**Background**

We sell ready-built model aircraft to hobby flyers and flying clubs through model shops. Many now fly by camera: the pilot wears goggles and sees what the aircraft sees. They want a calm, long-flying aircraft that still fits in a car. We need a twin-motor FPV RC airplane of 2.1 m span.

**Goals**

- Carry a 0.15 kg camera and gimbal in the nose, with no propeller in its view, and balance with or without it.
- Fly for 20 minutes at a mean draw of 130 W.
- Be thrown by hand: stall below 10 m/s, with static thrust of at least half the weight.
- Land on mown grass or tarmac, within a 60 m clear strip.
- Go together at the field in 10 minutes, with one key and no glue.

**Constraints**

- Volume: 5,000 a year.
- Factory cost: at most €140, without battery, receiver and camera.
- All-up mass: at most 2.0 kg with the camera.
- Taken apart, no piece longer than 1.2 m.
- Strength: 5 g at full mass, in a pull-out and on landing.
- Propeller speed: at most 15,000 rpm in flight, for the neighbours' sake.
- Use: outdoors, 0 to 40 °C, damp grass, no rain.
- Battery: the customers' usual 14.8 V, 3.3 Ah pack, 140 × 35 × 35 mm and 330 g, with an XT60 plug.
- Receiver: the pilot's own, 5 V, eight channels, 42 × 22 × 11 mm, with standard three-pin plugs. Two channels stay free for the gimbal.
- Gimbal: four 2.9 mm tapping screws on a 16 mm square.

**Design reasoning**

**What the brief asks of the structure**

At 2.0 kg and 5 g the wings lift 98 N, 49 N a side. Spread by wing area, each half's lift acts 0.47 m from the centre, so the middle of the wing must carry 23 N m. A 5 g landing puts the same 98 N on the undercarriage.

**Keeping the view clear and the aircraft portable**

1. *Motors ahead of the wing.* Pushers behind it would need nacelles through the flaps. As tractors at 200 mm from the centre, the propellers turn about 180 mm behind the camera plate, out of its view. Their tips pass 56 mm from the fuselage.

2. *Two wing panels.* A one-piece wing breaks the 1.2 m limit, and a centre section would add a joint. Each panel slides on a carbon joiner, 10 mm outside, 8 mm inside and 660 mm long. Its section modulus is 58 mm³, so 23 N m gives 400 MPa. An 8 × 6 mm tube would see 670 MPa, too near what I expect such tubes to bear.

3. *Wing area of 32 dm².* The root chord is 190 mm, tapering to 130 mm before the upswept tips. At 2.0 kg and a lift coefficient of 1.2 the stall is √(2 × 19.6 / (1.2 × 0.32 × 1.2)) = 9.2 m/s. Flaps over the inner half of each panel steepen the approach.

**Foam shape, carbon strength**

4. *Moulded bead foam for the shell.* Laminated glass shells would be stiffer, but the hand work doesn't fit €140. Foam moulds pay at 5,000 a year. The process asks for 3° of draft in most pockets and trailing edges at least 2.7 mm thick. To save mass, the fuselage walls are 4.5 mm, thinning to 3.5 mm in the boom, and the wings are hollow under a 3.2 mm glued cover.

5. *Bending stays out of the foam.* Beyond the joiner a 9 × 8 mm carbon tube at a quarter of the chord takes over. The lift outboard of it gives 10.2 N m there, and 10.2 N m / 26.9 mm³ = 380 MPa. Two 4 mm birch plywood ribs in each panel tie this spar and a 5 mm rear spar to the joiner's sleeve. A 6 mm carbon tube stiffens the boom.

**Thrust within the noise limit**

6. *Two 1,400 rpm/V outrunners with 203 × 127 mm propellers.* Unloaded they would reach 20,700 rpm, so each controller limits its draw to 15 A. The motor gives 6.8 mN m per ampere: 20 A in the winding makes 0.136 N m, or 177 W at an estimated 12,400 rpm standing. I estimate 9.5 N each. That needs 9.5^1.5 / √(2 × 1.2 × 0.0324) = 105 W of ideal power, a fair share of 177 W.

7. *Opposite rotation.* The motors' torques cancel. The right motor's collet and nut have a left-hand thread, so that drag tightens both nuts.

8. *A heat-proof mount.* Each motor sits on a 1.5 mm aluminium cross, screwed to a cowl of glass-filled nylon. Foam would soften beside a hot motor. The cowl is glued over a foam stub.

**Balancing a camera that comes and goes**

9. *The battery slides.* The camera's mass, taken 40 mm ahead of its plate, sits 322 mm ahead of a balance point 50 mm behind the leading edge: 0.15 kg × 322 = 48 kg mm. The pack slides 107 mm aft and gives back 35. The rest moves the balance about 8 mm forward. Four strap positions on a 2 mm plywood tray hold the pack along this travel. A plywood bulkhead stops it in front.

10. *A removable nose cap.* It sits by pegs and magnets on the plywood plate that takes the gimbal's screws.

**Control surfaces that survive the field**

11. *Film hinges backed by cloth.* Pinned hinges need sockets in thin foam. A 0.05 mm PET film over a 1.3 mm gap is strained 0.05 × 0.61 / (2 × 1.3) = 1.2% at 35°. Film alone can peel, so a folded cloth is cemented to both walls of the gap, where the same load shears it.

12. *Six 9 g servos, alike but for the elevator's shorter arm.* Each stalls at 0.13 N m; I count half as lasting. At the propellers' pitch speed, 0.127 m × 250/s = 32 m/s, with a hinge-moment coefficient of 0.25:

| Surface | Needs | Has, lasting |
|---|---|---|
| Aileron, 20° | 0.07 N m | 0.10 N m |
| Elevator, 20° | 0.09 N m | 0.14 N m |
| Rudder, 25° (coefficient 0.3) | 0.05 N m | 0.09 N m |
| Flap, 35°, at 15 m/s (coefficient 0.5) | 0.04 N m | 0.05 N m |

Full flap is therefore for the approach only. Both flap servos face left, so one Y-lead moves both flaps the same way.

**Landing on one wheel**

13. *A 50 mm wheel, of which 13 mm stands out of a fairing.* Two legs would add mass and drag. The wheel runs in a plastic box that keeps wet grass off the foam. With the fuselage level the blades clear the ground by only 1.5 mm, and leaning on a tip skid the low propeller can't turn. The motors run only in the hand or in the air, and are braked for landing. Longer legs would cure this. A hand launch doesn't need them, but the landing may, so they stay open. The belly needs a moulded grip that keeps the thrower's fingers well behind the turning blades; its place must be tried.

**Power, leads and cooling**

14. The XT60 carries at most about 30 A of its 60 A and is the main switch. There is no fuse; the controllers cut the motors when the signal fails. The hatch lies between the propellers, so both throttle signals pass through a pull-out link behind the canopy, put in only for the throw. It is a six-pole plug in the fuselage's back, about 150 mm behind the blades. The receiver's supply bypasses it, so the surfaces still work if it drops out. The supply leads go down the left wall, and the right controller's pass on under the tray, so once the plug is pulled and the socket swung aside none of the aircraft's leads lies across the pack. Motor and servo plugs at each wing root mate as the panel slides home. Aileron leads lie cemented in grooves under the wing. Air enters a 17 × 10 mm scoop, is turned up along the controllers by a baffle, and leaves by two 19 × 9 mm ovals under the boom.

**Making**

- Bead foam moulding: fuselage halves, wings and covers, tail, control surfaces, canopy, nose cap, tyre.
- Injection moulding: wheel box, hub, screw seats and plates, skids (ABS); horns and clevises (PA6); cowls and propellers (PA6-GF30).
- Laser-cut plywood: tray, bulkhead, gimbal plate, canopy tongue, ribs.
- Die-cut: hinge film and cloth, lead covers, backplates.
- Turned 6061-T6: collets, drive washers, nuts. Stamped 5052: motor crosses.
- Bent stainless wire: pushrods.
- Bought: motors, controllers, servos, carbon tubes and strips, connectors, magnets, screws.

One wheel box serves both sides, one skid three places and one horn all six surfaces, which saves moulds.

**Assembly and service**

1. Programme the controllers' draw, top speed and brake, then fix them and the root plugs in the fuselage halves. Lay the wheel box, bulkhead, tray, screw seats, boom tube, throttle link's socket, elevator servo, harness and the finished fin with its rudder in the left half, then glue on the right.
2. Fit the wheel on its cross screw, then the gimbal plate. The pilot's receiver goes in later, through the hatch.
3. Thread the ribs on each sleeve and the spars through the ribs, and glue this frame into the panel. Add sockets, cowl, motor and servos, then close the cover.
4. Hang the flaps, ailerons and elevator and stake their horns. Screw on the tailplane, then fit its rod; the wings' rods go on with their surfaces.
5. At the field, four screws hold the wings. The tailplane can stay on; taking it off means two more screws, and the screw and nut of the elevator's clevis.

The canopy lifts off its magnets for the pack and receiver, once the throttle link is out. A motor comes off with its cross by four screws. The wheel's screw is reached from the right.

**Check against the brief**

- Span 2.1 m: met. Longest piece: met, 1.05 m.
- Camera: 0.15 kg and the 16 mm square met; view met looking ahead; balance to be tested.
- 20 minutes: missed if a fifth of the charge stays in the pack, as is usual to spare it. The flight needs 43 of its 49 Wh; four fifths last 18 minutes, and less at 0 °C. The buyer must say whether to drain it further or allow a larger pack; the bay takes 145 × 44 × 44 mm.
- Stall: not shown. The 9.2 m/s at 2.0 kg becomes 9.5 in air at 40 °C, too near 10 for an assumed lift coefficient; it must be measured, and the wing enlarged if it fails. Thrust: about 19 N against 9.8 N, to be tested. The throw itself: missed, until trials have found the place for the belly's grip.
- Propeller speed: estimated to reach the 15,000 rpm limit in fast flight, with no margin; to be tested. The 15 A limit can't hold a propeller that a dive unloads, so the controllers also cap the speed itself, at 15,000 rpm, and brake a propeller that the air drives past the cap, as it can above the 32 m/s pitch speed. The cap must be set below the limit by whatever it overshoots.
- Mass: 1.5 kg plus 0.15 kg of camera against 2.0 kg, met by estimate; first mouldings to be weighed.
- 5 g: 400 MPa in the joiner and 380 MPa in the spar; the maker's strength for both tubes and a load test needed. Landing at 5 g: to be tested, once it is worked out how far 98 N squashes the foam tyre, as the blades have only 1.5 mm.
- 60 m strip, damp grass and cooling at 40 °C: to be tested. The stopped blades can touch, on tarmac too once a tip skid is down, and must turn aside; if they break in trials, folding propellers or a longer leg are needed.
- Field assembly: with the tailplane left on, four screws, one 2 mm key and no glue, met; the time is to be tested. The brief doesn't need it off: the fuselage is then 1.05 m long and 0.51 m across the tailplane, inside the 1.2 m limit. Taking it off is bench work, as the elevator's clevis also needs a 1.5 mm key and a spanner.
- Battery: met, in a bay 247 mm long and 48 mm wide. Receiver and two free channels: met, drawn at full size with six of eight channels used.
- Cost: not costed, so €140 isn't shown; bought parts, mouldings and hand work must be priced before release. Foam shells, bought tubes and shared mouldings serve it.
- Weak spot: as the wing twists, the ailerons may lose their effect somewhere between 30 and 42 m/s. That range includes the 32 m/s pitch speed, so fast flight must be approached in steps. The main spar needs plies wound at 45° inside its bore, enough to lift that range clear of the fastest dive; their number and mass have to be worked out. Until then, sure aileron control in a fast dive is missed.

**To do next**

Neither of these is in the model that follows. Both hold up its release.

1. Shape the grip and throw with it.
2. Order the stiffer spar and twist a wing built on it.

design.py (build123d, millimetres) builds the pieces and their assembly, and ends with product, the parts list, where each made piece names the folder of its shop programs. Its other words: bodies: what moves as one, the first standing still; joins: how the copies of a body hold; joints: a tree, each at 0 in the pose drawn; loops: pins that close a linkage; cables: drawn only; order: each copy with the way it comes from, and how far; show: about six seconds of the product at work; slings: cloth or cord fast to two bodies; yearly: how many are made in a year; spec: the ratings, loads, sizes and flows of such a product; drives: what moves each axis; tools: tool points with their payload; balances: it walks, flies, swims or balances. Part 1 of 3:

FILE: design.py
"""Twin-motor FPV RC airplane of 2100 span. X runs aft from the nose, Y to the right wing, Z up from the wheel's lowest point."""

import functools
import math
from itertools import accumulate
from typing import NamedTuple

from build123d import *


SIDES = LEFT, RIGHT = -1, 1
GLUE = 0.05  # bond line
FOAM_DRAFT = 3
DRAFT = 1
LEAD_IN = 0.3
ROOT_R = 0.5  # inside corners of the injection mouldings
GATE_ROOM = 0.5  # for the scar of a moulding's gate
UP, DOWN = (Align.CENTER, Align.CENTER, Align.MIN), (Align.CENTER, Align.CENTER, Align.MAX)

# ---- Fuselage
FUSELAGE_ROWS = [  # x, half width, belly, back
    (0, 1, 87, 89), (1, 3, 85, 91.5), (4, 6, 83, 95), (12, 11.5, 79, 102), (30, 19.5, 72, 111.5), (65, 28.5, 61, 125.5), (110, 35, 51, 139),
    (170, 40, 41, 153.5), (240, 42.5, 35, 162), (310, 43, 33, 164), (380, 43, 33.5, 160), (450, 41, 35, 152), (520, 36.5, 36, 139),
    (600, 30, 36, 125), (680, 24.5, 35, 113), (760, 20.5, 33, 105.5), (830, 18.5, 32.5, 102.5), (890, 17.5, 32, 99), (930, 15.5, 33, 90),
    (958, 13, 35, 79), (971, 10.5, 37, 69), (977, 8, 39, 62)]
FULLNESS = 2.25  # of the oval sections
FAIRING_ROWS = [(236, 0), (254, 3.5), (266, 11.5), (279, 20), (306, 20), (330, 18.5), (345, 12), (367, 4.5), (400, 0)]  # x, drop of the wheel fairing
FAIRING_HALF = 18
NOSE_SEAM_X, TAIL_END_X = 65, FUSELAGE_ROWS[-1][0]
FUSELAGE_WALL, BOOM_WALL, WALL_TAPER_X = 4.5, 3.5, (370, 480)
ROOM_X, NOSE_BLOCK_X = (73, 872), 92
RIB_X, RIB_T = (445, 590, 715), 10
PEGS = [(84, 61), (262, 34), (352, 30), (375, 141), (445, 139), (590, 118), (890, 42), (842, 116)]  # x, z
PEG_D, PEG_H = 6, 4
SILL = [(71, 131), (90, 117.7), (335, 134), (361, 134), (390, 166)]  # x, z of the canopy's seat
DECK_T = 5
HATCH = [(98, 21.5), (170, 27), (334, 28)]  # x, half width of the opening
HATCH_LIP, HATCH_PLAY = 4, 0.3
HATCH_MAGNET_X = (342, 353)
GRIP_X, GRIP_Y, GRIP_H, GRIP_WALL = (339, 359), 29, 12, 4  # a notch on each side lets a fingertip under the canopy's rim
TONGUE_X, TONGUE_W = (90, 116), 14
SCOOP_AT, SCOOP, SCOOP_RISE = (135, 46), (17, 10, 2.5), 22  # x, z; width, height, corner
OUTLET_X, OUTLET_L, OUTLET_W = (751, 785), 19, 9
BOOM_TUBE, BOOM_TUBE_D = ((436, 126), (884, 76)), 6
NOSE_Z = 93
GIMBAL_W, GIMBAL_H, GIMBAL_T, GIMBAL_PITCH, GIMBAL_PILOT, GIMBAL_BORE = 44, 50, 3, 16, 2.2, 12
NOSE_PEG_Z, NOSE_MAGNET_Y = 18, 15
MAGNET_D, MAGNET_T = 6, 3
PLY_T = 2

# ---- Wheel
WHEEL_X, WHEEL_D, TYRE_W = 306, 50, 14
WHEEL_Z = WHEEL_D / 2
HUB_D, HUB_SPOKES = 30, 6
AXLE_D, AXLE_BORE, AXLE_L = 4, 3.1, 12.6  # a brass sleeve on an M3 cross screw
AXLE_SEAT_Y, AXLE_BOSS_Y, AXLE_BOSS_D, AXLE_SCREW_L, NUT_POCKET = 7.6, 11.8, 9, 20, 5.7
WELL_R, WELL_HALF, WELL_WALL, WELL_LOW = 27, 9, 1.2, 16
WELL_MOUTH = Plane((0, WELL_LOW - WHEEL_Z, 0), z_dir=(0, 1, -0.07))

# ---- Wing
HALF_SPAN, ROOT_Y, BREAK_Y, TIP_Y = 1050, 46, 522, 906
ROOT_LE, ROOT_TE, TIP_LE, TIP_TE = 297, 487, 311, 441
ROOT_Z, DIHEDRAL_IN, DIHEDRAL_OUT = 83.5, 1.25, 2.2  # of the flat underside
TIP_ROWS = [  # y, leading edge, trailing edge, underside, fullness
    (925, 313, 439.5, 109.7, 1), (945, 317.5, 438, 111.8, 1), (965, 323.5, 436.5, 115, 1), (985, 332, 435.5, 119.7, 1), (1005, 346, 437, 126, 1.05),
    (1020, 362, 439.5, 132.5, 1.1), (1031, 380, 442, 138.5, 1.2), (1039, 402, 445, 143.7, 1.35), (1045, 425, 448.5, 148.3, 1.7), (HALF_SPAN, 445, 452, 152.6, 2.5)]
WING_FOIL = [  # per cent of the chord, from the flat underside round the nose to the flat rear of the top: a Clark Y section
    (22, 0), (15, 0.1), (10, 0.4), (5, 0.95), (2.5, 1.5), (0.8, 2.3), (0, 3.6), (0.8, 5.2), (2.5, 6.7), (5, 8.1), (10, 9.75), (20, 11.35), (30, 11.6),
    (40, 11.05), (50, 9.85), (60, 7.98)]
WING_WEDGE, WING_SLOPE = 0.31, 0.2  # the flat rear of the top: share of the chord, slope
EDGE_T = 2.7  # trailing edges as thin as the beads will fill
CONTROL_CHORD = 35
HINGE_T = EDGE_T + WING_SLOPE * CONTROL_CHORD
FLAP_Y, AILERON_Y = (47.5, 521), (523, 902)
ROOT_FILLET = [(ROOT_Y, 0.3), (44.3, 1.2), (42.3, 3.2), (39.5, 6.5), (34, 12)]  # y, growth of the section
COVER_T, COVER_END_Y, COVER_FRONT_X, COVER_TAIL = 3.2, 904, 340, 7
COVER_STEP_Y, COVER_NOSE = (220, 232), 20  # beyond the nacelle it reaches nearer to the leading edge
COVER_ROOT_X, COVER_ROOT_Y = 333, (84, 96)  # and at the root over the motor socket
BAY_FLOOR, BAY_THIN_FLOOR, BAY_LEDGE = 5.5, 4.1, 4.5
BAY_Y = [(130, 152), (234, 313), (337, 514), (523, 655), (716, 896)]
JOINER_X, JOINER_Z, JOINER_D, JOINER_L = 364, 98, 10, 660
SLEEVE_D, SLEEVE_BORE = 11, 10.1
SPAR_D, SPAR_ENDS = 5, ((426, 100, 5), (380, 898, 5))  # the rear spar: x, y, height above the underside
MAIN_SPAR_D, MAIN_SPAR_ENDS, MAIN_SPAR_BED = 9, ((349, 214, 9.3), (339, 898, 7.7)), 4.8  # at a quarter of the chord, where the lift acts
WING_RIB_Y, WING_RIB_T, WING_RIB_RIM, WING_RIB_PLAY = (226, 320), 4, 1.8, 0.15  # two ribs of birch plywood, face grain along the chord, tie both spars to the sleeve
WING_RIB_FLATS = 7  # along a rib's top
JUNCTION_X, JUNCTION_Y, JUNCTION_LAP, JUNCTION_T, LEAD_COVER_CORNER = (343, 402), (68, 124), 3, 0.6, 1.5
MR60, MR60_AT, MR60_PITCH = (21, 8.5), (347.5, 98), 6.4  # the motor's plug at the root: width, height; x, z
MPX, MPX_AT = (16, 8), (388, 94)  # the servos' plug
PHASE_X, PHASE_W, PHASE_WELL_Y = 345.5, 10, 150  # the motor leads' way at the nacelle's tail
CHANNEL, CHANNEL_W, CHANNEL_DEEP, CHANNEL_LAP = ((354, 127), (336, 181)), 11, 4.2, 2  # and under their cover, from the junction bay to the nacelle: x, y
GROOVE_X, GROOVE_BEND_Y, GROOVE_W, GROOVE_DEEP = 374, 395, 3, 2.6
GROOVE_WIDE_Y, GROOVE_WIDE = 230, 4.2  # from here inward it takes the flap's lead too
WING_SCREW_X, WING_SCREW_Y = (327, 415), 55
SEAT_W, SEAT_T, SEAT_Z, SEAT_END, SEAT_RAMP = 12, 4, 88, 8, (4, 1.5)
PLATE_L, PLATE_W, PLATE_T, PLATE_H, PLATE_LEAD = 20, 16, 1.5, 4.1, 0.6
STRIP_X, STRIP_W, STRIP_T, STRIP_L, STRIP_Y = 7.5, 3, 1, 334, 705
SKID_L, SKID_W, SKID_H, SKID_WALL = 44, 17, 7, 1.2
TIP_SKID_AT, TIP_SKID_LEAN, TAIL_SKID_AT = (372, 937, 111.9), 6, (910, 0, 34)

# ---- Nacelles, motors, propellers
MOTOR_Y, MOTOR_Z, FIREWALL_X = 200, 103, 283
COWL_FRONT, COWL_L, COWL_WALL = (17, 86, 120, 9), 15, 1.2  # half width, bottom, top, corner
NACELLE_ROWS = [(298, 17.8, 83, 120.5, 9.5), (313, 17.8, 80, 119, 12), (327, 17, 79.5, 114, 14), (340, 15, 80.5, 106, 12), (352, 11, 83, 100, 8),
                (360, 6, 85.5, 96, 4.5), (365, 3, 88, 94, 2.5)]  # x, then as the cowl
STUB_L, TUNNEL_W, TUNNEL_Z = 6, 14.5, (90, 98)
BULLET_X, BULLET_Z, BULLET_D, BULLET_PITCH = (300, 322), 92.6, 4.6, 4.8  # the motor's own plugs, which pull out through the cowl
CROSS_T, CROSS_R, CROSS_ARM, CROSS_END, CROSS_BORE = 1.5, 17, 8, 6, 7
MOTOR_HOLES = [(45, 8), (135, 9.5), (225, 8), (315, 9.5)]  # the 16 x 19 M3 pattern of a 2212 motor: angle, radius
MOTOR_D, MOTOR_L, MOTOR_BASE_T, SHAFT_D, SHAFT_OUT = 28, 26, 5, 3.17, 8
STATOR_D, STATOR_Z, STATOR_TEETH, POLES, TUBE_D = 22, (7.5, 19.5), 12, 14, 9.6
BEARING_D, BEARING_W, BEARING_Z = 8, 3, (1, 17)
LEAD_DROP, LEAD_PITCH = 10.8, 2.85  # where the three leads leave the motor
COLLET_GAP, COLLET_L, COLLET_CONE, COLLET_D, COLLET_BORE, COLLET_DEEP, COLLET_SLIT = 0.7, 18, 5, 7, 3.15, 8.5, (0.6, 7.5)
THREAD_D, THREAD_PITCH, THREAD_L, THREAD_CHAMFER = 5, 0.8, 7.5, 0.6  # M5 propeller seat
DRIVER_D, DRIVER_Z = 12, (0.8, 5.5)
NUT_D, NUT_L, NUT_TAP, NUT_DRILL, NUT_BAR_Z, NUT_BAR_D = 11, 15.5, 6.2, 7.4, 9.2, 1.6
NUT_SHANK, NUT_TIP_R, NUT_ARC = 7.5, 1, 10
PROP_D, PROP_PITCH, PROP_HUB_D, PROP_HUB_T, PROP_BORE = 203, 127, 13, 6.5, 5.1
BLADE_ROWS = [(4, 8, 3.6), (10, 10, 3.2), (18, 13.5, 2.7), (30, 18, 2.3), (45, 20.5, 2), (60, 20, 1.7), (75, 17.5, 1.45), (88, 13.5, 1.2),
              (97, 9, 1.05), (PROP_D / 2, 4.5, 0.95)]  # radius, chord, thickness
BLADE_EDGE, BLADE_ROOT_R, BLADE_ROOT_ANGLE = 0.6, 24, 16
PROP_POSE = {LEFT: 48, RIGHT: 26}

# ---- Tail
TAIL_FOIL = [(0.8, 1.15), (3, 2.25), (10, 3.45), (20, 3.97), (30, 3.98), (40, 3.45)]  # per cent of the chord, half of a symmetric section
TAIL_SLOPE = 0.056  # of each flat rear face
TAIL_Z, TAIL_HALF_T, ELEVATOR_X, ELEVATOR_HALF, ELEVATOR_T = 70.5, 5.7, 968, 202, 7.3
TAIL_ROWS = [(0, 888, 1008, 1), (204, 904, 1002, 1), (216, 909, 1001.7, 1), (227, 916, 1001.4, 0.97), (237, 926, 1001.1, 0.92), (245, 942, 1000.9, 0.85),
             (250, 960, 1000.7, 0.8), (253.5, 978, 1000.6, 0.75), (256, 994, 1000.5, 0.7)]  # y, leading edge, trailing edge, fullness
TAIL_SPAR_X, TAIL_SPAR = 927, (1.2, 394, 5)
TAIL_SCREW_X, TAIL_SEAT_Z, TAIL_POST_D = (937, 955), 52.4, 7
TAIL_PLATE = (30, 20, 4)
FORK_H, FORK_WALL, FORK_FLARE = 2.5, 1.4, (4, 2)  # under the plate, round the seat's posts; length and width of its lead-in
TAIL_SEAT = (TAIL_SCREW_X[1] - TAIL_SCREW_X[0] + 10, 14, 2)  # its flange
ELEVATOR_LEAD_HALF = 5  # the lead's way from the servo into the boom
FIN_ROWS = [(86, 758, 1), (99, 776, 1), (106, 795, 1), (112, 809, 1), (120, 821, 1), (131, 833, 1), (144, 846, 1), (162, 862, 1), (181, 879, 1),
            (200, 896, 1), (218, 912, 1), (235, 927, 1), (248, 942, 1), (256, 958, 1), (261.5, 975, 0.85), (265, 994, 0.65), (267.3, 1018, 0.5),
            (268.6, 1036, 0.5)]  # z, leading edge, fullness
FIN_TE = ((990, 100), (1050, 268.6))
RUDDER_AT, RUDDER_LEAN, RUDDER_FOOT_Z = (958, 145), 26, 99
FIN_SEAM, TENON_X, TENON_L, TENON_T = -41, (-80, -40), 15, 7  # along and across the rudder's hinge
FIN_LEAD_X = (-71, -63)  # wide enough for the servo's plug

# ---- Hinges and linkages
TAPE_W, TAPE_T, TAPE_CORNER = 16, 0.05, 1
CLOTH_T, CLOTH_LEG = 0.1, {"flap": 7.5, "aileron": 7.5, "elevator": 5.5, "rudder": 4.5}  # folded into the gap against the film
HINGE_GAP, HINGE_LAND, HINGE_VEE = 1.3, 1, 15  # over this gap the film is strained 1.2% at 35 degrees
RUDDER_TAPE = (-38, 118)
SERVO_L, SERVO_W, SERVO_H, SERVO_SHAFT_X, SERVO_LUGS, SERVO_LUG_Z, SERVO_SINK = 23, 11.5, 22, 5.8, 32, (-6, -4), 10.3  # a 9 g servo
SERVO_CAP_H, SPLINE_D, SERVO_LEAD_Z = 4, 4.8, -19
ARM_Z, ARM_T, ARM_LONG, ARM_SHORT, ARM_HOLE = 8.6, 1.6, 14, 9, 1.5
HORN_H, HORN_T, HORN_X, HORN_FOOT = 11.5, 2, (8.2, 26), (8, 1.6)
HORN_HOLE, HORN_EYE, HORN_ROOT_T = 3.2, 3.4, 3.2
STUD_X, STUD_D, STUD_HEAD = (13, 22), 3, (5, 3.8, 1)  # through the foam and the backplate; foot, top and height of the staked head
BACKPLATE, BACKPLATE_CORNER, BACKPLATE_Z = (18.4, 9.4, 1), 2, 3.6  # sunk into the far face and of its colour
LINK_L, ROD_D, ROD_BEND, ROD_STEP, ROD_TAIL, ROD_THREAD, ROD_PITCH, ROD_THREAD_L = 55, 1.4, 2, 6, 5, 1.6, 0.35, 8
CLEVIS_L, CLEVIS_H, CLEVIS_W, CLEVIS_SLOT, CLEVIS_FORK, CLEVIS_GRIP = 23, 5, 4.8, 2.4, 14, 6
LINK_SCREW_D, LINK_SCREW_L, LINK_HOLE = 2, 8, 2.1
BUSH_D = 3  # clamped between the jaws; the horn turns on it
AILERON_HORN_Y, FLAP_HORN_Y, ELEVATOR_HORN_Y, ELEVATOR_SERVO_Z, RUDDER_HORN_Y = 706, {LEFT: 205, RIGHT: 178}, -27, 52, 10

# ---- Equipment
TRAY_Z, TRAY = 70, [(74, 19.2), (90, 23.2), (115, 27.4), (150, 31.5), (200, 34.8), (250, 36.2), (358, 36.9)]  # underside; x, half width
TRAY_TOP = TRAY_Z + PLY_T
LEDGE_W, LEDGE_Y, BAFFLE_X = 6, 21, (205, 210)  # the tray lies on a ledge, and on a baffle that turns the cooling air up along the controllers
TRAY_WINDOWS = [(100, 0, 28, 24), (160, 0, 32, 24), (221, 0, 18, 24), (272, 0, 26, 44), (338, 0, 28, 44)]  # x, y, length, width
TRAY_VENT, TRAY_NOTCH_X, TRAY_NOTCH_Y = (191, 26, 26, 6), (155, 166), 21.5  # under each controller, as a window; for the supply leads
BULKHEAD_T = 3
BATTERY, BATTERY_X = (140, 35, 35), 144  # it slides 107 aft to balance a camera; the bay is 247 x 48 and takes a pack of 145 x 44 x 44
STRAP_X, STRAP_W, STRAP_T, HOOK_T = (130, 190, 245, 300), 25, 1.2, 1.5  # four pairs of slots for two straps, with a hook-and-loop pad at each
BATTERY_Z = TRAY_TOP + HOOK_T
XT60, XT60_X, XT60_PITCH = (15.6, 8), 194, 7.2  # width, height; where the two halves meet
PAD_X, PAD_Y, PAD_Z = (179, 306), 35, 89  # a flat on each wall for a speed controller and the receiver
ESC, ESC_X = (52, 26, 11), 206
RECEIVER, RECEIVER_X, RECEIVER_CHANNELS = (42, 11, 22), 283, 8
PLUG, PLUG_PITCH, PLUG_SINK = (2.5, 7.6, 14), 3.3, 6  # the three-pin servo plug; from one to the next
THROTTLE_AT, THROTTLE_PAD_X, THROTTLE_PAD_Z = (412, 0, 158), (385, 427), 146  # the throttle link's socket, in the back behind the canopy; the thicker foam round it


# ==== Curves and frames

def on_curve(rows, x):
    """The row at x, on smooth curves that pass through the given rows and never overshoot them."""
    k = max([0, *(i for i, row in enumerate(rows[:-1]) if row[0] <= x)])
    step = rows[k + 1][0] - rows[k][0]
    t = (x - rows[k][0]) / step

    def slope(i, column):
        rates = [(b[column] - a[column]) / (b[0] - a[0]) for a, b in zip(rows[max(i - 1, 0):i + 1], rows[max(i - 1, 0) + 1:i + 2])]
        return 2 * rates[0] * rates[-1] / (rates[0] + rates[-1]) if rates[0] * rates[-1] > 0 else 0

    return [(1 + 2 * t) * (1 - t) ** 2 * rows[k][c] + t * (1 - t) ** 2 * step * slope(k, c) + t * t * (3 - 2 * t) * rows[k + 1][c]
            + t * t * (t - 1) * step * slope(k + 1, c) for c in range(1, len(rows[0]))]


def on_line(a, b, x):
    """The second value at x, on the straight line through the pairs a and b."""
    return a[1] + (b[1] - a[1]) * (x - a[0]) / (b[0] - a[0])


def tan(degrees):
    return math.tan(math.radians(degrees))


def middle(pair):
    return (pair[0] + pair[1]) / 2


def span(pair):
    return pair[1] - pair[0]


def both_sides(rows):
    """A closed outline from rows of x and half width."""
    return [(x, -half) for x, half in rows] + rows[::-1]


def handed(shape, side):
    """A shape of the right side, or its mirror image."""
    return shape if side == RIGHT else shape.mirror(Plane.XZ)


def block(x, y, z, at=Plane.XY):
    """A box between two values along each axis of a plane."""
    x, y, z = sorted(x), sorted(y), sorted(z)
    return at.location * Solid.make_box(span(x), span(y), span(z), Plane((x[0], y[0], z[0])))


def prism(points, plane, depth, corner=0, taper=0):
    """An outline on a plane, drawn out along the plane's normal."""
    with BuildPart() as part:
        with BuildSketch(plane) as outline:
            area = sum(a[0] * b[1] - a[1] * b[0] for a, b in zip(points, points[1:] + points[:1]))
            Polygon(*(points if area > 0 else points[::-1]), align=None)
            if corner:
                fillet(outline.vertices(), corner)
        extrude(amount=depth, taper=taper)
    return part.part


def pocket(x, y, floor, mouth, at=Plane.XY, taper=FOAM_DRAFT):
    """A drafted room that has the sizes x and y at its floor and widens to its mouth."""
    grow = abs(mouth - floor) * tan(taper)
    rims = [Wire.make_polygon([(min(x) - g, min(y) - g, z), (max(x) + g, min(y) - g, z), (max(x) + g, max(y) + g, z), (min(x) - g, max(y) + g, z)])
            for g, z in ((0, floor), (grow, mouth))]
    return at.location * Solid.make_loft(rims, ruled=True)


def level(part, z):
    """The edges that lie flat at a height."""
    return [edge for edge in part.edges() if abs((edge @ 0).Z - z) + abs((edge @ 0.5).Z - z) < 0.001]


def roots(part, z):
    """The circles where bosses stand on a face."""
    return [edge for edge in level(part, z) if edge.is_closed]


def rod(a, b, d):
    a, b = Vector(a), Vector(b)
    return Solid.make_cylinder(d / 2, (b - a).length, Plane(a, (0, -1, 0) if a.Y == b.Y else (0, 0, -1), b - a))


def axis_frame(a, b, up, origin):
    """Y from a to b, Z as near to up as it can be."""
    along = (Vector(b) - Vector(a)).normalized()
    normal = (Vector(up) - along * Vector(up).dot(along)).normalized()
    return Plane(origin, x_dir=along.cross(normal), z_dir=normal)


def section_plane(frame, y):
    """The plane across a frame's Y at y; its own x and y are the frame's X and Z, and its normal is the frame's -Y."""
    return Plane(frame.from_local_coords((0, y, 0)), x_dir=frame.x_dir, z_dir=-frame.y_dir)


def foil_spline(points, table, start, end):
    """The curved part of an aerofoil; all sections of one table share their parameters."""
    run = [0, *accumulate(math.dist(a, b) for a, b in zip(table, table[1:]))]
    rates = [(points[1] - points[0]).length / run[1], (points[-1] - points[-2]).length / (run[-1] - run[-2])]
    return Edge.make_spline(points, [start.normalized() * rates[0], end.normalized() * rates[1]], parameters=run, scale=False)


def closed(curve, *corners):
    points = [curve @ 1, *corners, curve @ 0]
    return Wire([curve, *(Edge.make_line(a, b) for a, b in zip(points, points[1:]))])


# ==== Wing shape

def leading_edge(y):
    return on_line((ROOT_Y, ROOT_LE), (TIP_Y, TIP_LE), y)


def trailing_edge(y):
    return on_line((ROOT_Y, ROOT_TE), (TIP_Y, TIP_TE), y)


def underside(y):
    return ROOT_Z + (min(y, BREAK_Y) - ROOT_Y) * tan(DIHEDRAL_IN) + max(y - BREAK_Y, 0) * tan(DIHEDRAL_OUT)


def spar_ends(ends, side=RIGHT):
    return [Vector(x, side * y, underside(y) + lift) for x, y, lift in ends]


def on_spar(ends, y):
    a, b = spar_ends(ends)
    return a + (b - a) * ((y - a.Y) / (b.Y - a.Y))


def spar_x(y):
    return on_spar(SPAR_ENDS, y).X


WING_ROWS = [(y, leading_edge(y), trailing_edge(y), underside(y), 1) for y in (ROOT_Y, BREAK_Y, TIP_Y)]


def wing_section(y, front, rear, base, fullness, edge=EDGE_T):
    chord, knee = rear - front, 100 * (1 - WING_WEDGE)
    table = [*WING_FOIL, (knee, 100 * WING_WEDGE * WING_SLOPE)]
    nose = table.index(min(table))
    points = [Vector(front + chord * u / 100, y, base + chord * fullness * v / 100 + (edge * u / knee if k > nose else 0)) for k, (u, v) in enumerate(table)]
    curve = foil_spline(points, table, Vector(-1, 0, 0), Vector(1, 0, -WING_SLOPE * fullness))
    return closed(curve, (rear, y, base + edge), (rear, y, base))


def nacelle_section(x, half, bottom, top, corner, inset=0):
    with BuildSketch(Plane.YZ.offset(x)) as section:
        with Locations((MOTOR_Y, (bottom + top) / 2)):
            RectangleRounded(2 * (half - inset), top - bottom - 2 * inset, corner - inset)
    return section.sketch.face().outer_wire()


def cowl_section(x, inset=0):
    return nacelle_section(x, *(on_line((FIREWALL_X, a), (FIREWALL_X + COWL_L, b), x) for a, b in zip(COWL_FRONT, NACELLE_ROWS[0][1:])), inset)


@functools.cache
def wing_panel():
    """The straight part of the right wing."""
    return Solid.make_loft([wing_section(*row) for row in WING_ROWS], ruled=True)


@functools.cache
def wing_skin():
    """The right wing with its upswept tip and its nacelle, which ends in a stub for the cowl."""
    with BuildPart() as skin:
        add(wing_panel())
        add(Solid.make_loft([wing_section(*row, EDGE_T * min(row[-1], 1.35)) for row in (WING_ROWS[-1], *TIP_ROWS)]))
        add(Solid.make_loft([nacelle_section(*row) for row in NACELLE_ROWS]))
        rear = FIREWALL_X + COWL_L
        add(Solid.make_loft([cowl_section(x, COWL_WALL + GLUE) for x in (rear - STUB_L, rear + 1)], ruled=True))
    return skin.part


def wing_frame(side, y, lift=0, x=None):
    """On the hinge line at y, or at x; lift above the underside; Y along the hinge."""
    ends = (ROOT_Y, BREAK_Y) if y < BREAK_Y else (BREAK_Y, TIP_Y)
    a, b, origin = (Vector(trailing_edge(v) - CONTROL_CHORD, side * v, underside(v) + lift) for v in (*ends[::side], y))
    up = Vector(0, -side * tan(DIHEDRAL_IN if y < BREAK_Y else DIHEDRAL_OUT), 1)
    return axis_frame(a, b, up, origin) if x is None else Plane((x, origin.Y, origin.Z), x_dir=(1, 0, 0), z_dir=up)


# ==== Tail shape

def tail_section(plane, front, rear, edge, fullness):
    """A symmetric section on a plane; edge is half the thickness of its trailing edge."""
    chord, half = rear - front, [*TAIL_FOIL, (50, 50 * TAIL_SLOPE)]
    table = [*((u, -v) for u, v in half[::-1]), (0, 0), *half]
    points = [plane.from_local_coords((front + chord * u / 100, chord * fullness * v / 100 + math.copysign(edge * u / 50, v))) for u, v in table]
    curve = foil_spline(points, table, -plane.x_dir - plane.y_dir * TAIL_SLOPE * fullness, plane.x_dir - plane.y_dir * TAIL_SLOPE * fullness)
    return closed(curve, plane.from_local_coords((rear, edge)), plane.from_local_coords((rear, -edge)))


def tailplane_section(y, front, rear, fullness):
    return tail_section(Plane((0, y, TAIL_Z), (1, 0, 0), (0, -1, 0)), front, rear, ELEVATOR_T / 2 - TAIL_SLOPE * (rear - ELEVATOR_X), fullness)


@functools.cache
def tailplane_skin():
    with BuildPart() as skin:
        add(Solid.make_loft([tailplane_section(*row) for row in TAIL_ROWS[:2]], ruled=True))
        add(Solid.make_loft([tailplane_section(*row) for row in TAIL_ROWS[1:]]))
        mirror(about=Plane.XZ)
    return skin.part


def fin_edge(z):
    return on_line(FIN_TE[0][::-1], FIN_TE[1][::-1], z)


@functools.cache
def fin_skin():
    """Dorsal fillet, fin and rudder as one."""
    return Solid.make_loft([tail_section(Plane.XY.offset(z), front, fin_edge(z), EDGE_T / 2, fullness) for z, front, fullness in FIN_ROWS])


FIN = Plane((RUDDER_AT[0], 0, RUDDER_AT[1]), (1, 0, -tan(RUDDER_LEAN)), (0, -1, 0))  # Y up the rudder's hinge, Z to the left


def rudder_hinge(along):
    """The point of the hinge line, which lies on the left face."""
    p = FIN.from_local_coords((0, along, 0))
    return Vector(p.X, -EDGE_T / 2 - TAIL_SLOPE * (fin_edge(p.Z) - p.X), p.Z)


# ==== Linkages: servo arm, pushrod, clevis and horn, alike on all six surfaces

class Linkage(NamedTuple):
    frame: Plane  # on the hinge line at the horn: X aft, Y along the hinge, the horn toward -Z
    drop: float  # from the hinge line to the face that carries the horn
    wedge: float  # the rise of that face toward the trailing edge, degrees
    shaft: float  # Z of the servo's shaft
    arm: float  # Z of the arm's hole from the shaft
    hand: int  # the way along Y that the servo's shaft points
    travel: tuple

    @property
    def horn(self):
        return self.frame.location * Pos(0, 0, -self.drop) * Rot(0, -self.wedge, 0)

    @property
    def backplate(self):
        return self.horn * Pos(middle(STUD_X), 0, BACKPLATE_Z)

    @property
    def horn_pin(self):
        return (self.horn * Pos(0, 0, -HORN_H)).position

    @property
    def arm_pin(self):
        pin, z = self.frame.to_local_coords(self.horn_pin), self.shaft + self.arm
        return self.frame.from_local_coords((pin.X - math.sqrt(LINK_L ** 2 - (pin.Z - z) ** 2), 0, z))

    @property
    def servo(self):
        out = self.frame.y_dir * self.hand
        return Plane(self.arm_pin - self.frame.z_dir * self.arm - out * (ARM_Z + ROD_STEP / 2), self.frame.x_dir, out)

    @property
    def output(self):
        return Plane(self.servo.origin, self.frame.z_dir * self.arm, self.servo.z_dir).location

    @property
    def pushrod(self):
        return Plane(self.arm_pin, self.horn_pin - self.arm_pin, -self.servo.z_dir).location

    @property
    def clevis(self):
        return self.pushrod * Pos(LINK_L, 0, 0)


SHAFT_SINK = SERVO_SINK - SERVO_W / 2
TAIL_WEDGE = math.degrees(math.atan(TAIL_SLOPE))
# Both flap servos face left, so that one Y-lead moves both flaps the same way.
FLAPS = {s: Linkage(wing_frame(s, FLAP_HORN_Y[s]), 0, 0, SHAFT_SINK, -ARM_LONG, LEFT, (0, 35)) for s in (LEFT, RIGHT)}
AILERONS = {s: Linkage(wing_frame(s, AILERON_HORN_Y, HINGE_T), HINGE_T, 0, SHAFT_SINK - HINGE_T, -ARM_LONG, s, (-20, 20)) for s in (LEFT, RIGHT)}
ELEVATOR_HINGE = Plane((ELEVATOR_X, 0, TAIL_Z + ELEVATOR_T / 2))
ELEVATOR = Linkage(ELEVATOR_HINGE.shift_origin(ELEVATOR_HINGE.origin + (0, ELEVATOR_HORN_Y, 0)), ELEVATOR_T, TAIL_WEDGE,
                   ELEVATOR_SERVO_Z - ELEVATOR_HINGE.origin.Z, ARM_SHORT, LEFT, (-20, 20))
RUDDER_HINGE = axis_frame(rudder_hinge(0), rudder_hinge(100), FIN.z_dir, rudder_hinge(RUDDER_HORN_Y))
FIN_SERVO_HALF = 7.4  # half the fin's thickness at the servo, which lies in its right face
RUDDER = Linkage(RUDDER_HINGE, -2 * RUDDER_HINGE.origin.Y, TAIL_WEDGE, RUDDER_HINGE.origin.Y - FIN_SERVO_HALF + SHAFT_SINK, -ARM_LONG, RIGHT, (-25, 25))
LINKAGES = {"left flap": FLAPS[LEFT], "right flap": FLAPS[RIGHT], "left aileron": AILERONS[LEFT], "right aileron": AILERONS[RIGHT],
            "elevator": ELEVATOR, "rudder": RUDDER}


def behind_hinge(frame, ends, way, vee=HINGE_VEE):
    """What lies behind one face of a hinge's gap: way -1 gives the fixed part's face, 1 the moving part's. The gap opens toward -Z."""
    lip, deep = way * HINGE_GAP / 2, 14
    outline = [(lip + 0.2, 3), (lip - 0.07, -HINGE_LAND), (lip + way * deep * tan(vee), -HINGE_LAND - deep), (90, -HINGE_LAND - deep), (88, 3)]
    return prism(outline, section_plane(frame, ends[1]), span(ends))


def behind_flap_hinge(ends, way):
    """The same for the flap, which hangs by its underside and only goes down."""
    lip, high = way * HINGE_GAP / 2, 14
    outline = [(lip - way * 0.2, -3), (lip + way * high * tan(FOAM_DRAFT), high), (90, high), (88, -3)]
    return prism(outline, section_plane(wing_frame(RIGHT, ROOT_Y), ends[1] - ROOT_Y), span(ends))


def servo_pocket(link):
    """The room of a servo that lies on its side: case, lugs, gear cap and the sweep of the arm."""
    at = Plane(link.servo.origin, link.frame.x_dir, link.frame.z_dir)
    lug, floor = (SERVO_LUGS - SERVO_L) / 2, SERVO_W / 2
    rooms = [((-SERVO_SHAFT_X, SERVO_L - SERVO_SHAFT_X), (-SERVO_H, 0)), ((-SERVO_SHAFT_X - lug, SERVO_L - SERVO_SHAFT_X + lug), SERVO_LUG_Z),
             ((-8.5, 10), (0, ARM_Z + 2.5))]
    return [pocket((x[0] - GLUE, x[1] + GLUE), [link.hand * v for v in (z[0] - GLUE, z[1] + GLUE)], floor, -floor - 3, at) for x, z in rooms]


def backplate_seat(link):
    x, y = ([centre + k * (size / 2 + 0.1) for k in (-1, 1)] for centre, size in zip((middle(STUD_X), 0), BACKPLATE))
    return pocket(x, y, BACKPLATE_Z, HINGE_T + 1, Plane(link.horn), 5)


def stud_holes(link):
    return [link.horn * Pos(x, 0, -1) * Solid.make_cone(STUD_D / 2 + 0.45, STUD_D / 2 + GLUE, BACKPLATE_Z + 1.2) for x in STUD_X]


def horn_seats(link):
    return [backplate_seat(link), *stud_holes(link)]


# ==== Wing pieces

def tip_skid_frame(side):
    """On the skid's seat, Z out of the wing."""
    return Plane((TIP_SKID_AT[0], side * TIP_SKID_AT[1], TIP_SKID_AT[2]), (1, 0, 0), (0, side * tan(TIP_SKID_LEAN), -1))


TAIL_SKID = Plane(TAIL_SKID_AT, (1, 0, 0), (0, 0, -1))


def skid_seat(frame):
    with BuildPart() as seat:
        with BuildSketch(frame):
            Ellipse(SKID_L / 2 + 0.1, SKID_W / 2 + GATE_ROOM)
        with BuildSketch(frame.offset(4)):
            Ellipse(SKID_L / 2 + 0.6, SKID_W / 2 + GATE_ROOM + 0.5)
        loft()
    return seat.part


def trough(a, b, d):
    """A round-bottomed channel from above for a tube from a to b."""
    a, b = Vector(a), Vector(b)
    frame, r = axis_frame(a, b, (0, 0, 1), a), d / 2 + GLUE
    with BuildPart() as channel:
        with BuildSketch(section_plane(frame, (b - a).length + 0.3)):
            with BuildLine():
                ThreePointArc((-r, 0), (0, -r), (r, 0))
                Polyline((r, 0), (r + 22 * tan(1), 22), (-r - 22 * tan(1), 22), (-r, 0))
            make_face()
        extrude(amount=(b - a).length + 0.6)
    return channel.part


@functools.cache
def cover_room(play):
    """The room of the wing's cover: its outline, from above down to the top face lowered by the cover's thickness."""
    front = [(COVER_ROOT_X, ROOT_Y - 2), (COVER_ROOT_X, COVER_ROOT_Y[0]), (COVER_FRONT_X, COVER_ROOT_Y[1]), (COVER_FRONT_X, COVER_STEP_Y[0]),
             *((leading_edge(y) + COVER_NOSE, y) for y in (COVER_STEP_Y[1], COVER_END_Y + play))]
    outline = [(x - play, y) for x, y in front] + [(spar_x(y) + COVER_TAIL + play, y) for y in (COVER_END_Y + play, ROOT_Y - 2)]
    rows = [(y, leading_edge(y), trailing_edge(y), underside(y) - COVER_T, 1) for y in (ROOT_Y - 4, BREAK_Y, TIP_Y)]
    heights = [(y, underside(y) + 4) for y in (ROOT_Y - 3, BREAK_Y, TIP_Y)]
    with BuildPart() as room:
        add(prism(outline, Plane.XY.offset(ROOT_Z), 60))
        add(prism([*heights, (TIP_Y, 160), (ROOT_Y - 3, 160)], Plane.YZ.offset(ROOT_LE), 200), mode=Mode.INTERSECT)
        add(Solid.make_loft([wing_section(*row) for row in rows], ruled=True), mode=Mode.SUBTRACT)
    return room.part


def rib_holes(y):
    """Main spar, sleeve and rear spar where they pass a rib: x, z, radius of the hole."""
    tubes = ((on_spar(MAIN_SPAR_ENDS, y), MAIN_SPAR_D), (Vector(JOINER_X, y, JOINER_Z), SLEEVE_D), (on_spar(SPAR_ENDS, y), SPAR_D))
    return [(at.X, at.Z, d / 2 + WING_RIB_PLAY) for at, d in tubes]


def under_cover(x, y):
    """The height of the cover's underside."""
    section = Face(wing_section(y, leading_edge(y), trailing_edge(y), underside(y) - COVER_T, 1))
    return section.intersect(Edge.make_line((x, y, 0), (x, y, 200))).edges()[0].bounding_box().max.Z


def rib_outline(y):
    """A rib's corners in x and z: a flat foot, and a top that follows the cover, one bond line below it."""
    (front, _, wide), _, (rear, _, narrow) = holes = rib_holes(y)
    foot = min(v - radius for _, v, radius in holes) - WING_RIB_RIM
    nose, tail = front - wide - 2 * WING_RIB_RIM, rear + narrow + 2 * WING_RIB_RIM
    stations = [tail - (tail - nose) * k / WING_RIB_FLATS for k in range(WING_RIB_FLATS + 1)]
    return [(nose, foot), (tail, foot), *((x, under_cover(x, y) - GLUE) for x in stations)]


def socket_pocket(size, at, end):
    """The seat of a socket in the wing's root, and its leads' way on to the junction bay."""
    return pocket([at[0] + k * (size[0] / 2 + GLUE) for k in (-1, 1)], (ROOT_Y - 2, end), at[1] - size[1] / 2 - GLUE, ROOT_Z + 26, taper=1)


@functools.cache
def wing_rooms():
    """What lies under the right wing's cover: lightening bays, seats for sleeve, spars, ribs and sockets, and the leads' ways."""
    inner, bed, rooms = wing_frame(RIGHT, ROOT_Y, x=0), MAIN_SPAR_D / 2 + MAIN_SPAR_BED, []
    for ends in BAY_Y:
        frame, length, spar = wing_frame(RIGHT, ends[0], x=0), span(ends), [on_spar(MAIN_SPAR_ENDS, y).X for y in ends]
        front = [JOINER_X + SLEEVE_D / 2 + BAY_LEDGE] * 2 if ends[0] < JOINER_L / 2 else [x + bed for x in spar]
        rear, floor = [spar_x(y) - SPAR_D / 2 - BAY_LEDGE for y in ends], BAY_FLOOR if ends[0] < AILERON_HORN_Y else BAY_THIN_FLOOR
        rooms.append(prism([(front[0], 0), (rear[0], 0), (rear[1], length), (front[1], length)], frame.offset(floor), 20, 4, -FOAM_DRAFT))
    rooms.append(pocket((PHASE_X - PHASE_W / 2, PHASE_X + PHASE_W / 2), (PHASE_WELL_Y - ROOT_Y, MOTOR_Y - ROOT_Y + 8), 3.6, 26, inner, 0.6))
    rooms += [socket_pocket(MR60, MR60_AT, COVER_ROOT_Y[0] - 2), socket_pocket(MPX, MPX_AT, JUNCTION_Y[0] + 4)]
    rooms.append(pocket((JUNCTION_X[0] + 1, JUNCTION_X[1] - 1), [y - ROOT_Y for y in JUNCTION_Y], -1, 26, inner, 1.5))
    rooms.append(trough((JOINER_X, ROOT_Y - 2, JOINER_Z), (JOINER_X, JOINER_L / 2 + 0.5, JOINER_Z), SLEEVE_D))
    rooms += [trough(*spar_ends(SPAR_ENDS), SPAR_D), trough(*spar_ends(MAIN_SPAR_ENDS), MAIN_SPAR_D)]
    for y in WING_RIB_Y:
        (nose, foot), (tail, _), *_ = rib_outline(y)
        rooms.append(pocket((nose - GLUE, tail + GLUE), (y - WING_RIB_T / 2 - GLUE, y + WING_RIB_T / 2 + GLUE), foot - GLUE, foot + 24, taper=1))
    return rooms


def servo_lead_exit(link, ahead=0):
    return link.servo.from_local_coords((-SERVO_SHAFT_X - ahead, 0, SERVO_LEAD_Z))


def groove_line(side):
    """The aileron lead's groove in the underside, from the servo to the junction bay: x, y."""
    start = servo_lead_exit(AILERONS[side], 4.5)
    first = (start.X, abs(start.Y) - 8)
    kink = on_line(first[::-1], (GROOVE_BEND_Y, GROOVE_X), BREAK_Y)
    return [first, (kink, BREAK_Y), *((GROOVE_X, y) for y in (GROOVE_BEND_Y, GROOVE_WIDE_Y, JUNCTION_Y[1] - 3))]


def lead_cover_place(side):
    return wing_frame(side, middle(JUNCTION_Y), x=middle(JUNCTION_X))


def channel_outline(half, inner=0, outer=0):
    """Round the motor leads' channel, from its middle; inner and outer lengthen it."""
    ends = [y - middle([end[1] for end in CHANNEL]) for y in (CHANNEL[0][1] - inner, CHANNEL[1][1] + outer)]
    lean = (CHANNEL[1][0] - CHANNEL[0][0]) / (CHANNEL[1][1] - CHANNEL[0][1])
    return [(lean * y + way * half, y) for y, way in ((ends[0], -1), (ends[0], 1), (ends[1], 1), (ends[1], -1))]


def channel_place(side):
    x, y = (middle(pair) for pair in zip(*CHANNEL))
    return wing_frame(side, y, x=x)


@functools.cache
def wing_recesses(side):
    """What is sunk into a wing's underside."""
    rooms = [behind_hinge(wing_frame(RIGHT, AILERON_Y[0], HINGE_T), (-1, span(AILERON_Y) + 2), -1), skid_seat(tip_skid_frame(RIGHT))]
    half = [span(v) / 2 + JUNCTION_LAP + 0.1 for v in (JUNCTION_X, JUNCTION_Y)]
    rooms.append(pocket((-half[0], half[0]), (-half[1], half[1]), JUNCTION_T, -2, lead_cover_place(RIGHT)))
    for outline, deep in ((channel_outline(CHANNEL_W / 2 + CHANNEL_LAP + 0.1, 1, 0.1), JUNCTION_T + GLUE),
                          (channel_outline(CHANNEL_W / 2, 6, -3), CHANNEL_DEEP)):
        rooms.append(prism(outline, channel_place(RIGHT).offset(deep), -deep - 2, taper=-FOAM_DRAFT))
    for x in WING_SCREW_X:
        rooms.append(pocket((x - PLATE_L / 2 - 0.1, x + PLATE_L / 2 + GATE_ROOM), (ROOT_Y - 2, WING_SCREW_Y + PLATE_W / 2 + 0.1), SEAT_Z - PLATE_H + PLATE_T, ROOT_Z - 2))
        rooms.append(pocket((x - SEAT_W / 2 - 0.2, x + SEAT_W / 2 + 0.2), (ROOT_Y - 2, WING_SCREW_Y + SEAT_END + 0.5), SEAT_Z + SEAT_T + 1, ROOT_Z - 2))
    rims = [Wire.make_polygon([(x + u * ((GROOVE_W if y > GROOVE_WIDE_Y else GROOVE_WIDE) / 2 + 0.2 * (v < 0)), y, underside(y) + v)
                               for u, v in ((-1, -2), (1, -2), (1, GROOVE_DEEP), (-1, GROOVE_DEEP))]) for x, y in groove_line(RIGHT)]
    rooms.append(Solid.make_loft(rims, ruled=True))
    rooms = [handed(room, side) for room in rooms]
    for link in (FLAPS[side], AILERONS[side]):
        lead = Plane(servo_lead_exit(link), link.frame.x_dir, link.frame.z_dir)
        rooms += [*servo_pocket(link), pocket((-10.5, 1), (-side * 14, side * 2.5), 1.5, -SHAFT_SINK - 2, lead)]
    return rooms


def nacelle_tunnel(side):
    """The motor leads' way from the cowl into the wing."""
    plane = Plane((0, side * MOTOR_Y, middle(TUNNEL_Z)), (0, 1, 0), (1, 0, 0))
    return pocket((-TUNNEL_W / 2, TUNNEL_W / 2), (-span(TUNNEL_Z) / 2 + 0.6, span(TUNNEL_Z) / 2), PHASE_X - PHASE_W / 2 + 2, FIREWALL_X, plane, 0.6)


def flap_notch():
    return behind_flap_hinge((ROOT_Y - 8, FLAP_Y[1] + 3), -1)


@functools.cache
def wing_hollow():
    """The right wing, less all that is the same on both sides and opens upward."""
    with BuildPart() as panel:
        add(wing_skin())
        add(cover_room(0.1), mode=Mode.SUBTRACT)
        add(wing_rooms(), mode=Mode.SUBTRACT)
        add(flap_notch(), mode=Mode.SUBTRACT)
        add(nacelle_tunnel(RIGHT), mode=Mode.SUBTRACT)
    return panel.part


def wing(side):
    with BuildPart() as panel:
        add(wing_hollow())
        if side == LEFT:
            mirror(about=Plane.XZ, mode=Mode.REPLACE)
        add(wing_recesses(side), mode=Mode.SUBTRACT)
    return panel.part


def wing_cover(side):
    with BuildPart() as cover:
        add(wing_panel())
        add(cover_room(0), mode=Mode.INTERSECT)
        if side == LEFT:
            mirror(about=Plane.XZ, mode=Mode.REPLACE)
    return cover.part


def flap(side):
    with BuildPart() as surface:
        add(wing_panel())
        add(behind_flap_hinge((FLAP_Y[0], FLAP_Y[1] - 1.5), 1), mode=Mode.INTERSECT)
        if side == LEFT:
            mirror(about=Plane.XZ, mode=Mode.REPLACE)
        add(horn_seats(FLAPS[side]), mode=Mode.SUBTRACT)
    return surface.part


def strip_place(side):
    return wing_frame(side, STRIP_Y).location * Pos(STRIP_X, 0, STRIP_T / 2 + GLUE)


def aileron(side):
    with BuildPart() as surface:
        add(wing_panel())
        add(behind_hinge(wing_frame(RIGHT, AILERON_Y[0], HINGE_T), (0.5, span(AILERON_Y) + 0.5), 1), mode=Mode.INTERSECT)
        add(pocket((-STRIP_W / 2 - GLUE, STRIP_W / 2 + GLUE), (-STRIP_L / 2 - 0.3, STRIP_L / 2 + 0.3), STRIP_T / 2, -2, Plane(strip_place(RIGHT))), mode=Mode.SUBTRACT)
        add(horn_seats(AILERONS[RIGHT]), mode=Mode.SUBTRACT)
        if side == LEFT:
            mirror(about=Plane.XZ, mode=Mode.REPLACE)
    return surface.part


def make_left_wing():
    return wing(LEFT)


def make_right_wing():
    return wing(RIGHT)


def make_left_wing_cover():
    return wing_cover(LEFT)


def make_right_wing_cover():
    return wing_cover(RIGHT)


def make_left_flap():
    return flap(LEFT)


def make_right_flap():
    return flap(RIGHT)


def make_left_aileron():
    return aileron(LEFT)


def make_right_aileron():
    return aileron(RIGHT)


def make_lead_cover():
    with BuildPart() as cover:
        with BuildSketch():
            RectangleRounded(span(JUNCTION_X) + 2 * JUNCTION_LAP, span(JUNCTION_Y) + 2 * JUNCTION_LAP, LEAD_COVER_CORNER)
        extrude(amount=JUNCTION_T)
    return cover.part


def make_motor_lead_cover():
    """Turned over, it fits the other wing."""
    return prism(channel_outline(CHANNEL_W / 2 + CHANNEL_LAP, -0.2), Plane.XY, JUNCTION_T, LEAD_COVER_CORNER)


def wing_rib(y):
    """X aft and Y up from the sleeve's axis. A notch in its foot lets the aileron's lead pass in its groove; the rear hole is long by its spar's sweep."""
    corners, (*holes, (rear, low, narrow)) = rib_outline(y), rib_holes(y)
    with BuildPart() as rib:
        with BuildSketch() as outline:
            Polygon(*((x - JOINER_X, z - JOINER_Z) for x, z in corners), align=None)
            ends = outline.vertices().group_by(Axis.X)
            fillet(ends[0] + ends[-1], 1.5)
            for x, z, radius in (*holes, (GROOVE_X, corners[0][1], GROOVE_WIDE / 2)):
                with Locations((x - JOINER_X, z - JOINER_Z)):
                    Circle(radius, mode=Mode.SUBTRACT)
            with Locations((rear - JOINER_X, low - JOINER_Z)):
                SlotCenterToCenter(spar_x(y) - spar_x(y + WING_RIB_T), 2 * narrow, mode=Mode.SUBTRACT)
        extrude(amount=WING_RIB_T)
    return rib.part


def make_inner_rib():
    return wing_rib(WING_RIB_Y[0])


def make_outer_rib():
    return wing_rib(WING_RIB_Y[1])


def make_screw_plate():
    """Glued into the wing's root; a screw draws it against the wing seat. Z is 0 on its flush face."""
    with BuildPart() as plate:
        with BuildSketch():
            RectangleRounded(PLATE_L, PLATE_W, 1.5)
        extrude(amount=PLATE_T, taper=DRAFT)
        Cone(4.9, 4.7, PLATE_H, align=UP)
        fillet(roots(plate, PLATE_T), ROOT_R)
        chamfer(roots(plate, PLATE_H), PLATE_LEAD)
        Cone(3.4, 3.3, PLATE_H - PLATE_T, align=UP, mode=Mode.SUBTRACT)
        fillet(roots(plate, PLATE_H - PLATE_T), 0.4)
        Hole(1.7)
    return plate.part


def make_wing_seat():
    """A ribbed bar through the fuselage, with a brass insert in each end and a ramp that rides up on the screw plate's boss."""
    end = WING_SCREW_Y + SEAT_END
    with BuildPart() as seat:
        with BuildSketch(Plane.XY.offset(SEAT_T)):
            RectangleRounded(SEAT_W, 2 * end, 4)
        extrude(amount=-SEAT_T, taper=DRAFT)
        with BuildSketch(Plane.YZ):
            Polygon((end - 2 * SEAT_RAMP[0], -SEAT_RAMP[1]), (end + SEAT_RAMP[0], -SEAT_RAMP[1]), (end + SEAT_RAMP[0], 2 * SEAT_RAMP[1]), align=None)
            mirror(about=Plane.YZ)
        extrude(amount=SEAT_W, both=True, mode=Mode.SUBTRACT)
        with BuildSketch(Plane.XY.offset(SEAT_T)):
            with GridLocations(0, 34, 1, 3):
                RectangleRounded(SEAT_W - 3.6, 32.4, 1.5)
        extrude(amount=-(SEAT_T - 2), taper=DRAFT, mode=Mode.SUBTRACT)
        fillet(level(seat, 2), ROOT_R)
        with GridLocations(0, 2 * WING_SCREW_Y, 1, 2):
            Hole(INSERT_D / 2)
    return seat.part


def skid_dome(inset):
    rows = [(0, 1), (0.2, 0.97), (0.45, 0.88), (0.7, 0.7), (0.9, 0.43), (1, 0.12)]  # shares of the height and of the outline
    rims = [Wire.make_ellipse((SKID_L / 2 - 2 * inset) * f, (SKID_W / 2 - inset) * f, Plane.XY.offset((SKID_H - inset) * h)) for h, f in rows]
    return Solid.make_loft(rims)


def make_skid():
    with BuildPart() as skid:
        add(skid_dome(0))
        add(skid_dome(SKID_WALL), mode=Mode.SUBTRACT)
    return skid.part


def hinge_tape(length):
    with BuildPart() as tape:
        with BuildSketch():
            RectangleRounded(TAPE_W, length, TAPE_CORNER)
        extrude(amount=TAPE_T)
    return tape.part

TAPE_L = {"flap": 466, "aileron": 374, "elevator": 398, "rudder": span(RUDDER_TAPE)}


def make_flap_hinge():
    return hinge_tape(TAPE_L["flap"])


def make_aileron_hinge():
    return hinge_tape(TAPE_L["aileron"])


def make_elevator_hinge():
    return hinge_tape(TAPE_L["elevator"])


def make_rudder_hinge():
    return hinge_tape(TAPE_L["rudder"])


def cloth_fold(kind):
    """The lean of the cloth's legs, and the outer radius of its fold."""
    lean = FOAM_DRAFT if kind == "flap" else HINGE_VEE
    return lean, HINGE_GAP / 2 / math.cos(math.radians(lean))


def hinge_cloth(kind):
    """Glued to both walls of the hinge's gap, so that a load that would peel the film pulls the cloth in shear. Y is the fold's axis."""
    lean, radius = cloth_fold(kind)
    with BuildPart() as cloth:
        with BuildSketch(Plane.XZ):
            with BuildLine():
                for r in (radius, radius - CLOTH_T):
                    ThreePointArc(polar(180 - lean, r), (0, r), polar(lean, r))
                for way in (-1, 1):
                    outer, inner, leg = (Vector(way * x, z) for x, z in (polar(lean, radius), polar(lean, radius - CLOTH_T), polar(lean - 90, CLOTH_LEG[kind])))
                    Polyline(outer, outer + leg, inner + leg, inner)
            make_face()
        extrude(amount=TAPE_L[kind] / 2, both=True)
    return cloth.part


def make_flap_hinge_cloth():
    return hinge_cloth("flap")


def make_aileron_hinge_cloth():
    return hinge_cloth("aileron")


def make_elevator_hinge_cloth():
    return hinge_cloth("elevator")


def make_rudder_hinge_cloth():
    return hinge_cloth("rudder")


# ==== Tail pieces

TAIL_PLATE_AT = Vector(middle(TAIL_SCREW_X), 0, TAIL_Z - TAIL_HALF_T)
TAIL_SPAR_AT = Vector(TAIL_SPAR_X, 0, TAIL_Z + 1.8)


def tailplane_recesses():
    ends = pocket((-10, 80), (-ELEVATOR_HALF - 0.2, ELEVATOR_HALF + 0.2), 4, -16, ELEVATOR_HINGE)
    return [behind_hinge(ELEVATOR_HINGE, (-ELEVATOR_HALF - 3, ELEVATOR_HALF + 3), -1) & ends,
            pocket(*((-v / 2 - 0.1, v / 2 + 0.1) for v in TAIL_PLATE[:2]), TAIL_PLATE[2] + 0.15, -1, Plane(TAIL_PLATE_AT))]


def tail_spar_slot():
    return pocket(*((-v / 2 - GLUE, v / 2 + GLUE) for v in TAIL_SPAR[:2]), -TAIL_SPAR[2] / 2, 6, Plane(TAIL_SPAR_AT), 1)


def make_tailplane():
    with BuildPart() as plane:
        add(tailplane_skin())
        add(tailplane_recesses(), mode=Mode.SUBTRACT)
        add(tail_spar_slot(), mode=Mode.SUBTRACT)
    return plane.part


def make_elevator():
    with BuildPart() as surface:
        add(tailplane_skin())
        add(behind_hinge(ELEVATOR_HINGE, (-ELEVATOR_HALF + 0.5, ELEVATOR_HALF - 0.5), 1), mode=Mode.INTERSECT)
        add(horn_seats(ELEVATOR), mode=Mode.SUBTRACT)
    return surface.part


def rudder_notch():
    return behind_hinge(RUDDER_HINGE, (-110, 160), -1)


def fin_lead_way(y):
    """The rudder lead's groove, from the servo down the tenon and on into the boom."""
    return pocket(FIN_LEAD_X, y, -0.5, -12, FIN)


def fin_recesses():
    lead = FIN.to_local_coords(servo_lead_exit(RUDDER))
    return [*servo_pocket(RUDDER), fin_lead_way((FIN_SEAM - TENON_L - 1, lead.Y - 4)), pocket((FIN_LEAD_X[0], lead.X + 1), (lead.Y - 6, lead.Y + 2.5), -0.5, -12, FIN)]


def make_fin():
    with BuildPart() as fin:
        add(fin_skin())
        add(block((-200, 100), (FIN_SEAM, 200), (-20, 20), FIN), mode=Mode.INTERSECT)
        add(rudder_notch(), mode=Mode.SUBTRACT)
        add(block(TENON_X, (FIN_SEAM - TENON_L, FIN_SEAM + 1), (-TENON_T / 2, TENON_T / 2), FIN))
        add(fin_recesses(), mode=Mode.SUBTRACT)
    return fin.part


def rudder_skin():
    with BuildPart() as surface:
        add(fin_skin())
        add(behind_hinge(RUDDER_HINGE, (-110, 160), 1), mode=Mode.INTERSECT)
        split(bisect_by=Plane.XY.offset(RUDDER_FOOT_Z + 0.5))
    return surface.part


def make_rudder():
    with BuildPart() as surface:
        add(rudder_skin())
        add(horn_seats(RUDDER), mode=Mode.SUBTRACT)
    return surface.part


def make_tail_plate():
    """Glued under the tailplane, with two brass inserts. Its fork slides over the seat's posts and stops on the rear one."""
    post, mouth, r = span(TAIL_SCREW_X) / 2, 0.5 - TAIL_PLATE[0] / 2, TAIL_POST_D / 2
    with BuildPart() as plate:
        with BuildSketch():
            RectangleRounded(*TAIL_PLATE[:2], 2)
        extrude(amount=TAIL_PLATE[2], taper=DRAFT)
        with BuildSketch(Plane.XY.offset(TAIL_PLATE[2])):
            RectangleRounded(TAIL_PLATE[0] - 3.4, TAIL_PLATE[1] - 3.4, 0.8)
            with GridLocations(span(TAIL_SCREW_X), 0, 2, 1):
                Circle(4, mode=Mode.SUBTRACT)
            with GridLocations(TAIL_PLATE[0] - 4, 0, 2, 1):
                Rectangle(4, 5, mode=Mode.SUBTRACT)
        extrude(amount=-2, mode=Mode.SUBTRACT)
        fillet(level(plate, TAIL_PLATE[2] - 2), ROOT_R)
        with BuildSketch():
            for half, past, mode in ((r + FORK_WALL, 0, Mode.ADD), (r, 1, Mode.SUBTRACT)):
                lip = half + FORK_FLARE[1] * (1 + past / FORK_FLARE[0])
                Polygon(*both_sides([(mouth - past, lip), (mouth + FORK_FLARE[0], half), (post, half)]), align=None, mode=mode)
                with Locations((post, 0)):
                    Circle(half, mode=mode)
        extrude(amount=-FORK_H, taper=DRAFT)
        with GridLocations(span(TAIL_SCREW_X), 0, 2, 1):
            Hole(INSERT_D / 2)
    return plate.part


def make_tail_seat():
    """Trapped in the boom: two posts that the tailplane's screws draw against the tail plate."""
    high = TAIL_PLATE_AT.Z - TAIL_SEAT_Z
    with BuildPart() as seat:
        with BuildSketch():
            RectangleRounded(*TAIL_SEAT[:2], 3)
        extrude(amount=TAIL_SEAT[2], taper=DRAFT)
        with GridLocations(span(TAIL_SCREW_X), 0, 2, 1):
            Cone(TAIL_POST_D / 2, TAIL_POST_D / 2 - 0.2, high, align=UP)
            fillet(roots(seat, TAIL_SEAT[2]), ROOT_R)
            Cone(1.7, 1.85, high, align=UP, mode=Mode.SUBTRACT)
    return seat.part


# ==== Fuselage

def oval(x, wall=0):
    """Points of the right half of the section at x, from the belly to the back; the wheel fairing flares out of the belly."""
    half, low, high = on_curve(FUSELAGE_ROWS, x)
    drop = on_curve(FAIRING_ROWS, x)[0] if FAIRING_ROWS[0][0] < x < FAIRING_ROWS[-1][0] and not wall else 0
    points, count = [], 12 if wall else 30
    for k in range(count + 1):
        s, c = math.sin(math.pi * k / count), math.cos(math.pi * k / count)
        swell = (abs(s) ** FULLNESS + abs(c) ** FULLNESS) ** (-1 / FULLNESS)
        y = (half - wall) * s * swell
        flare = drop * max(c, 0) ** 0.5 / (1 + (y / FAIRING_HALF) ** 6)
        points.append((y, (low + high) / 2 - ((high - low) / 2 - wall) * c * swell - flare))
    return points


def half_section(x, wall=0, past=0.5):
    """The right half of a section, drawn a little past the centre plane."""
    points = oval(x, wall)
    half = max(y for y, z in points)
    points = [Vector(x, y * (half + past) / half - past, z) for y, z in points]
    return closed(Edge.make_spline(points, parameters=list(range(len(points)))))


def whole_section(x, wall=0):
    points = oval(x, wall)
    points = [Vector(x, y, z) for y, z in points] + [Vector(x, -y, z) for y, z in points[-2:0:-1]]
    return Wire([Edge.make_spline(points, periodic=True, parameters=list(range(len(points) + 1)))])


STATIONS = [NOSE_SEAM_X, *range(80, 200, 20), 200, 215, 226, *range(236, 372, 8), 373, 384, 398, 415, 435, *range(460, 900, 30), 905, 925, 941, 954, 964, 972, TAIL_END_X]


def above(line):
    """All of the pod that lies above a line in x and z."""
    return prism([*line, (line[-1][0], 190), (line[0][0], 190)], Plane.XZ.offset(-60), 120)
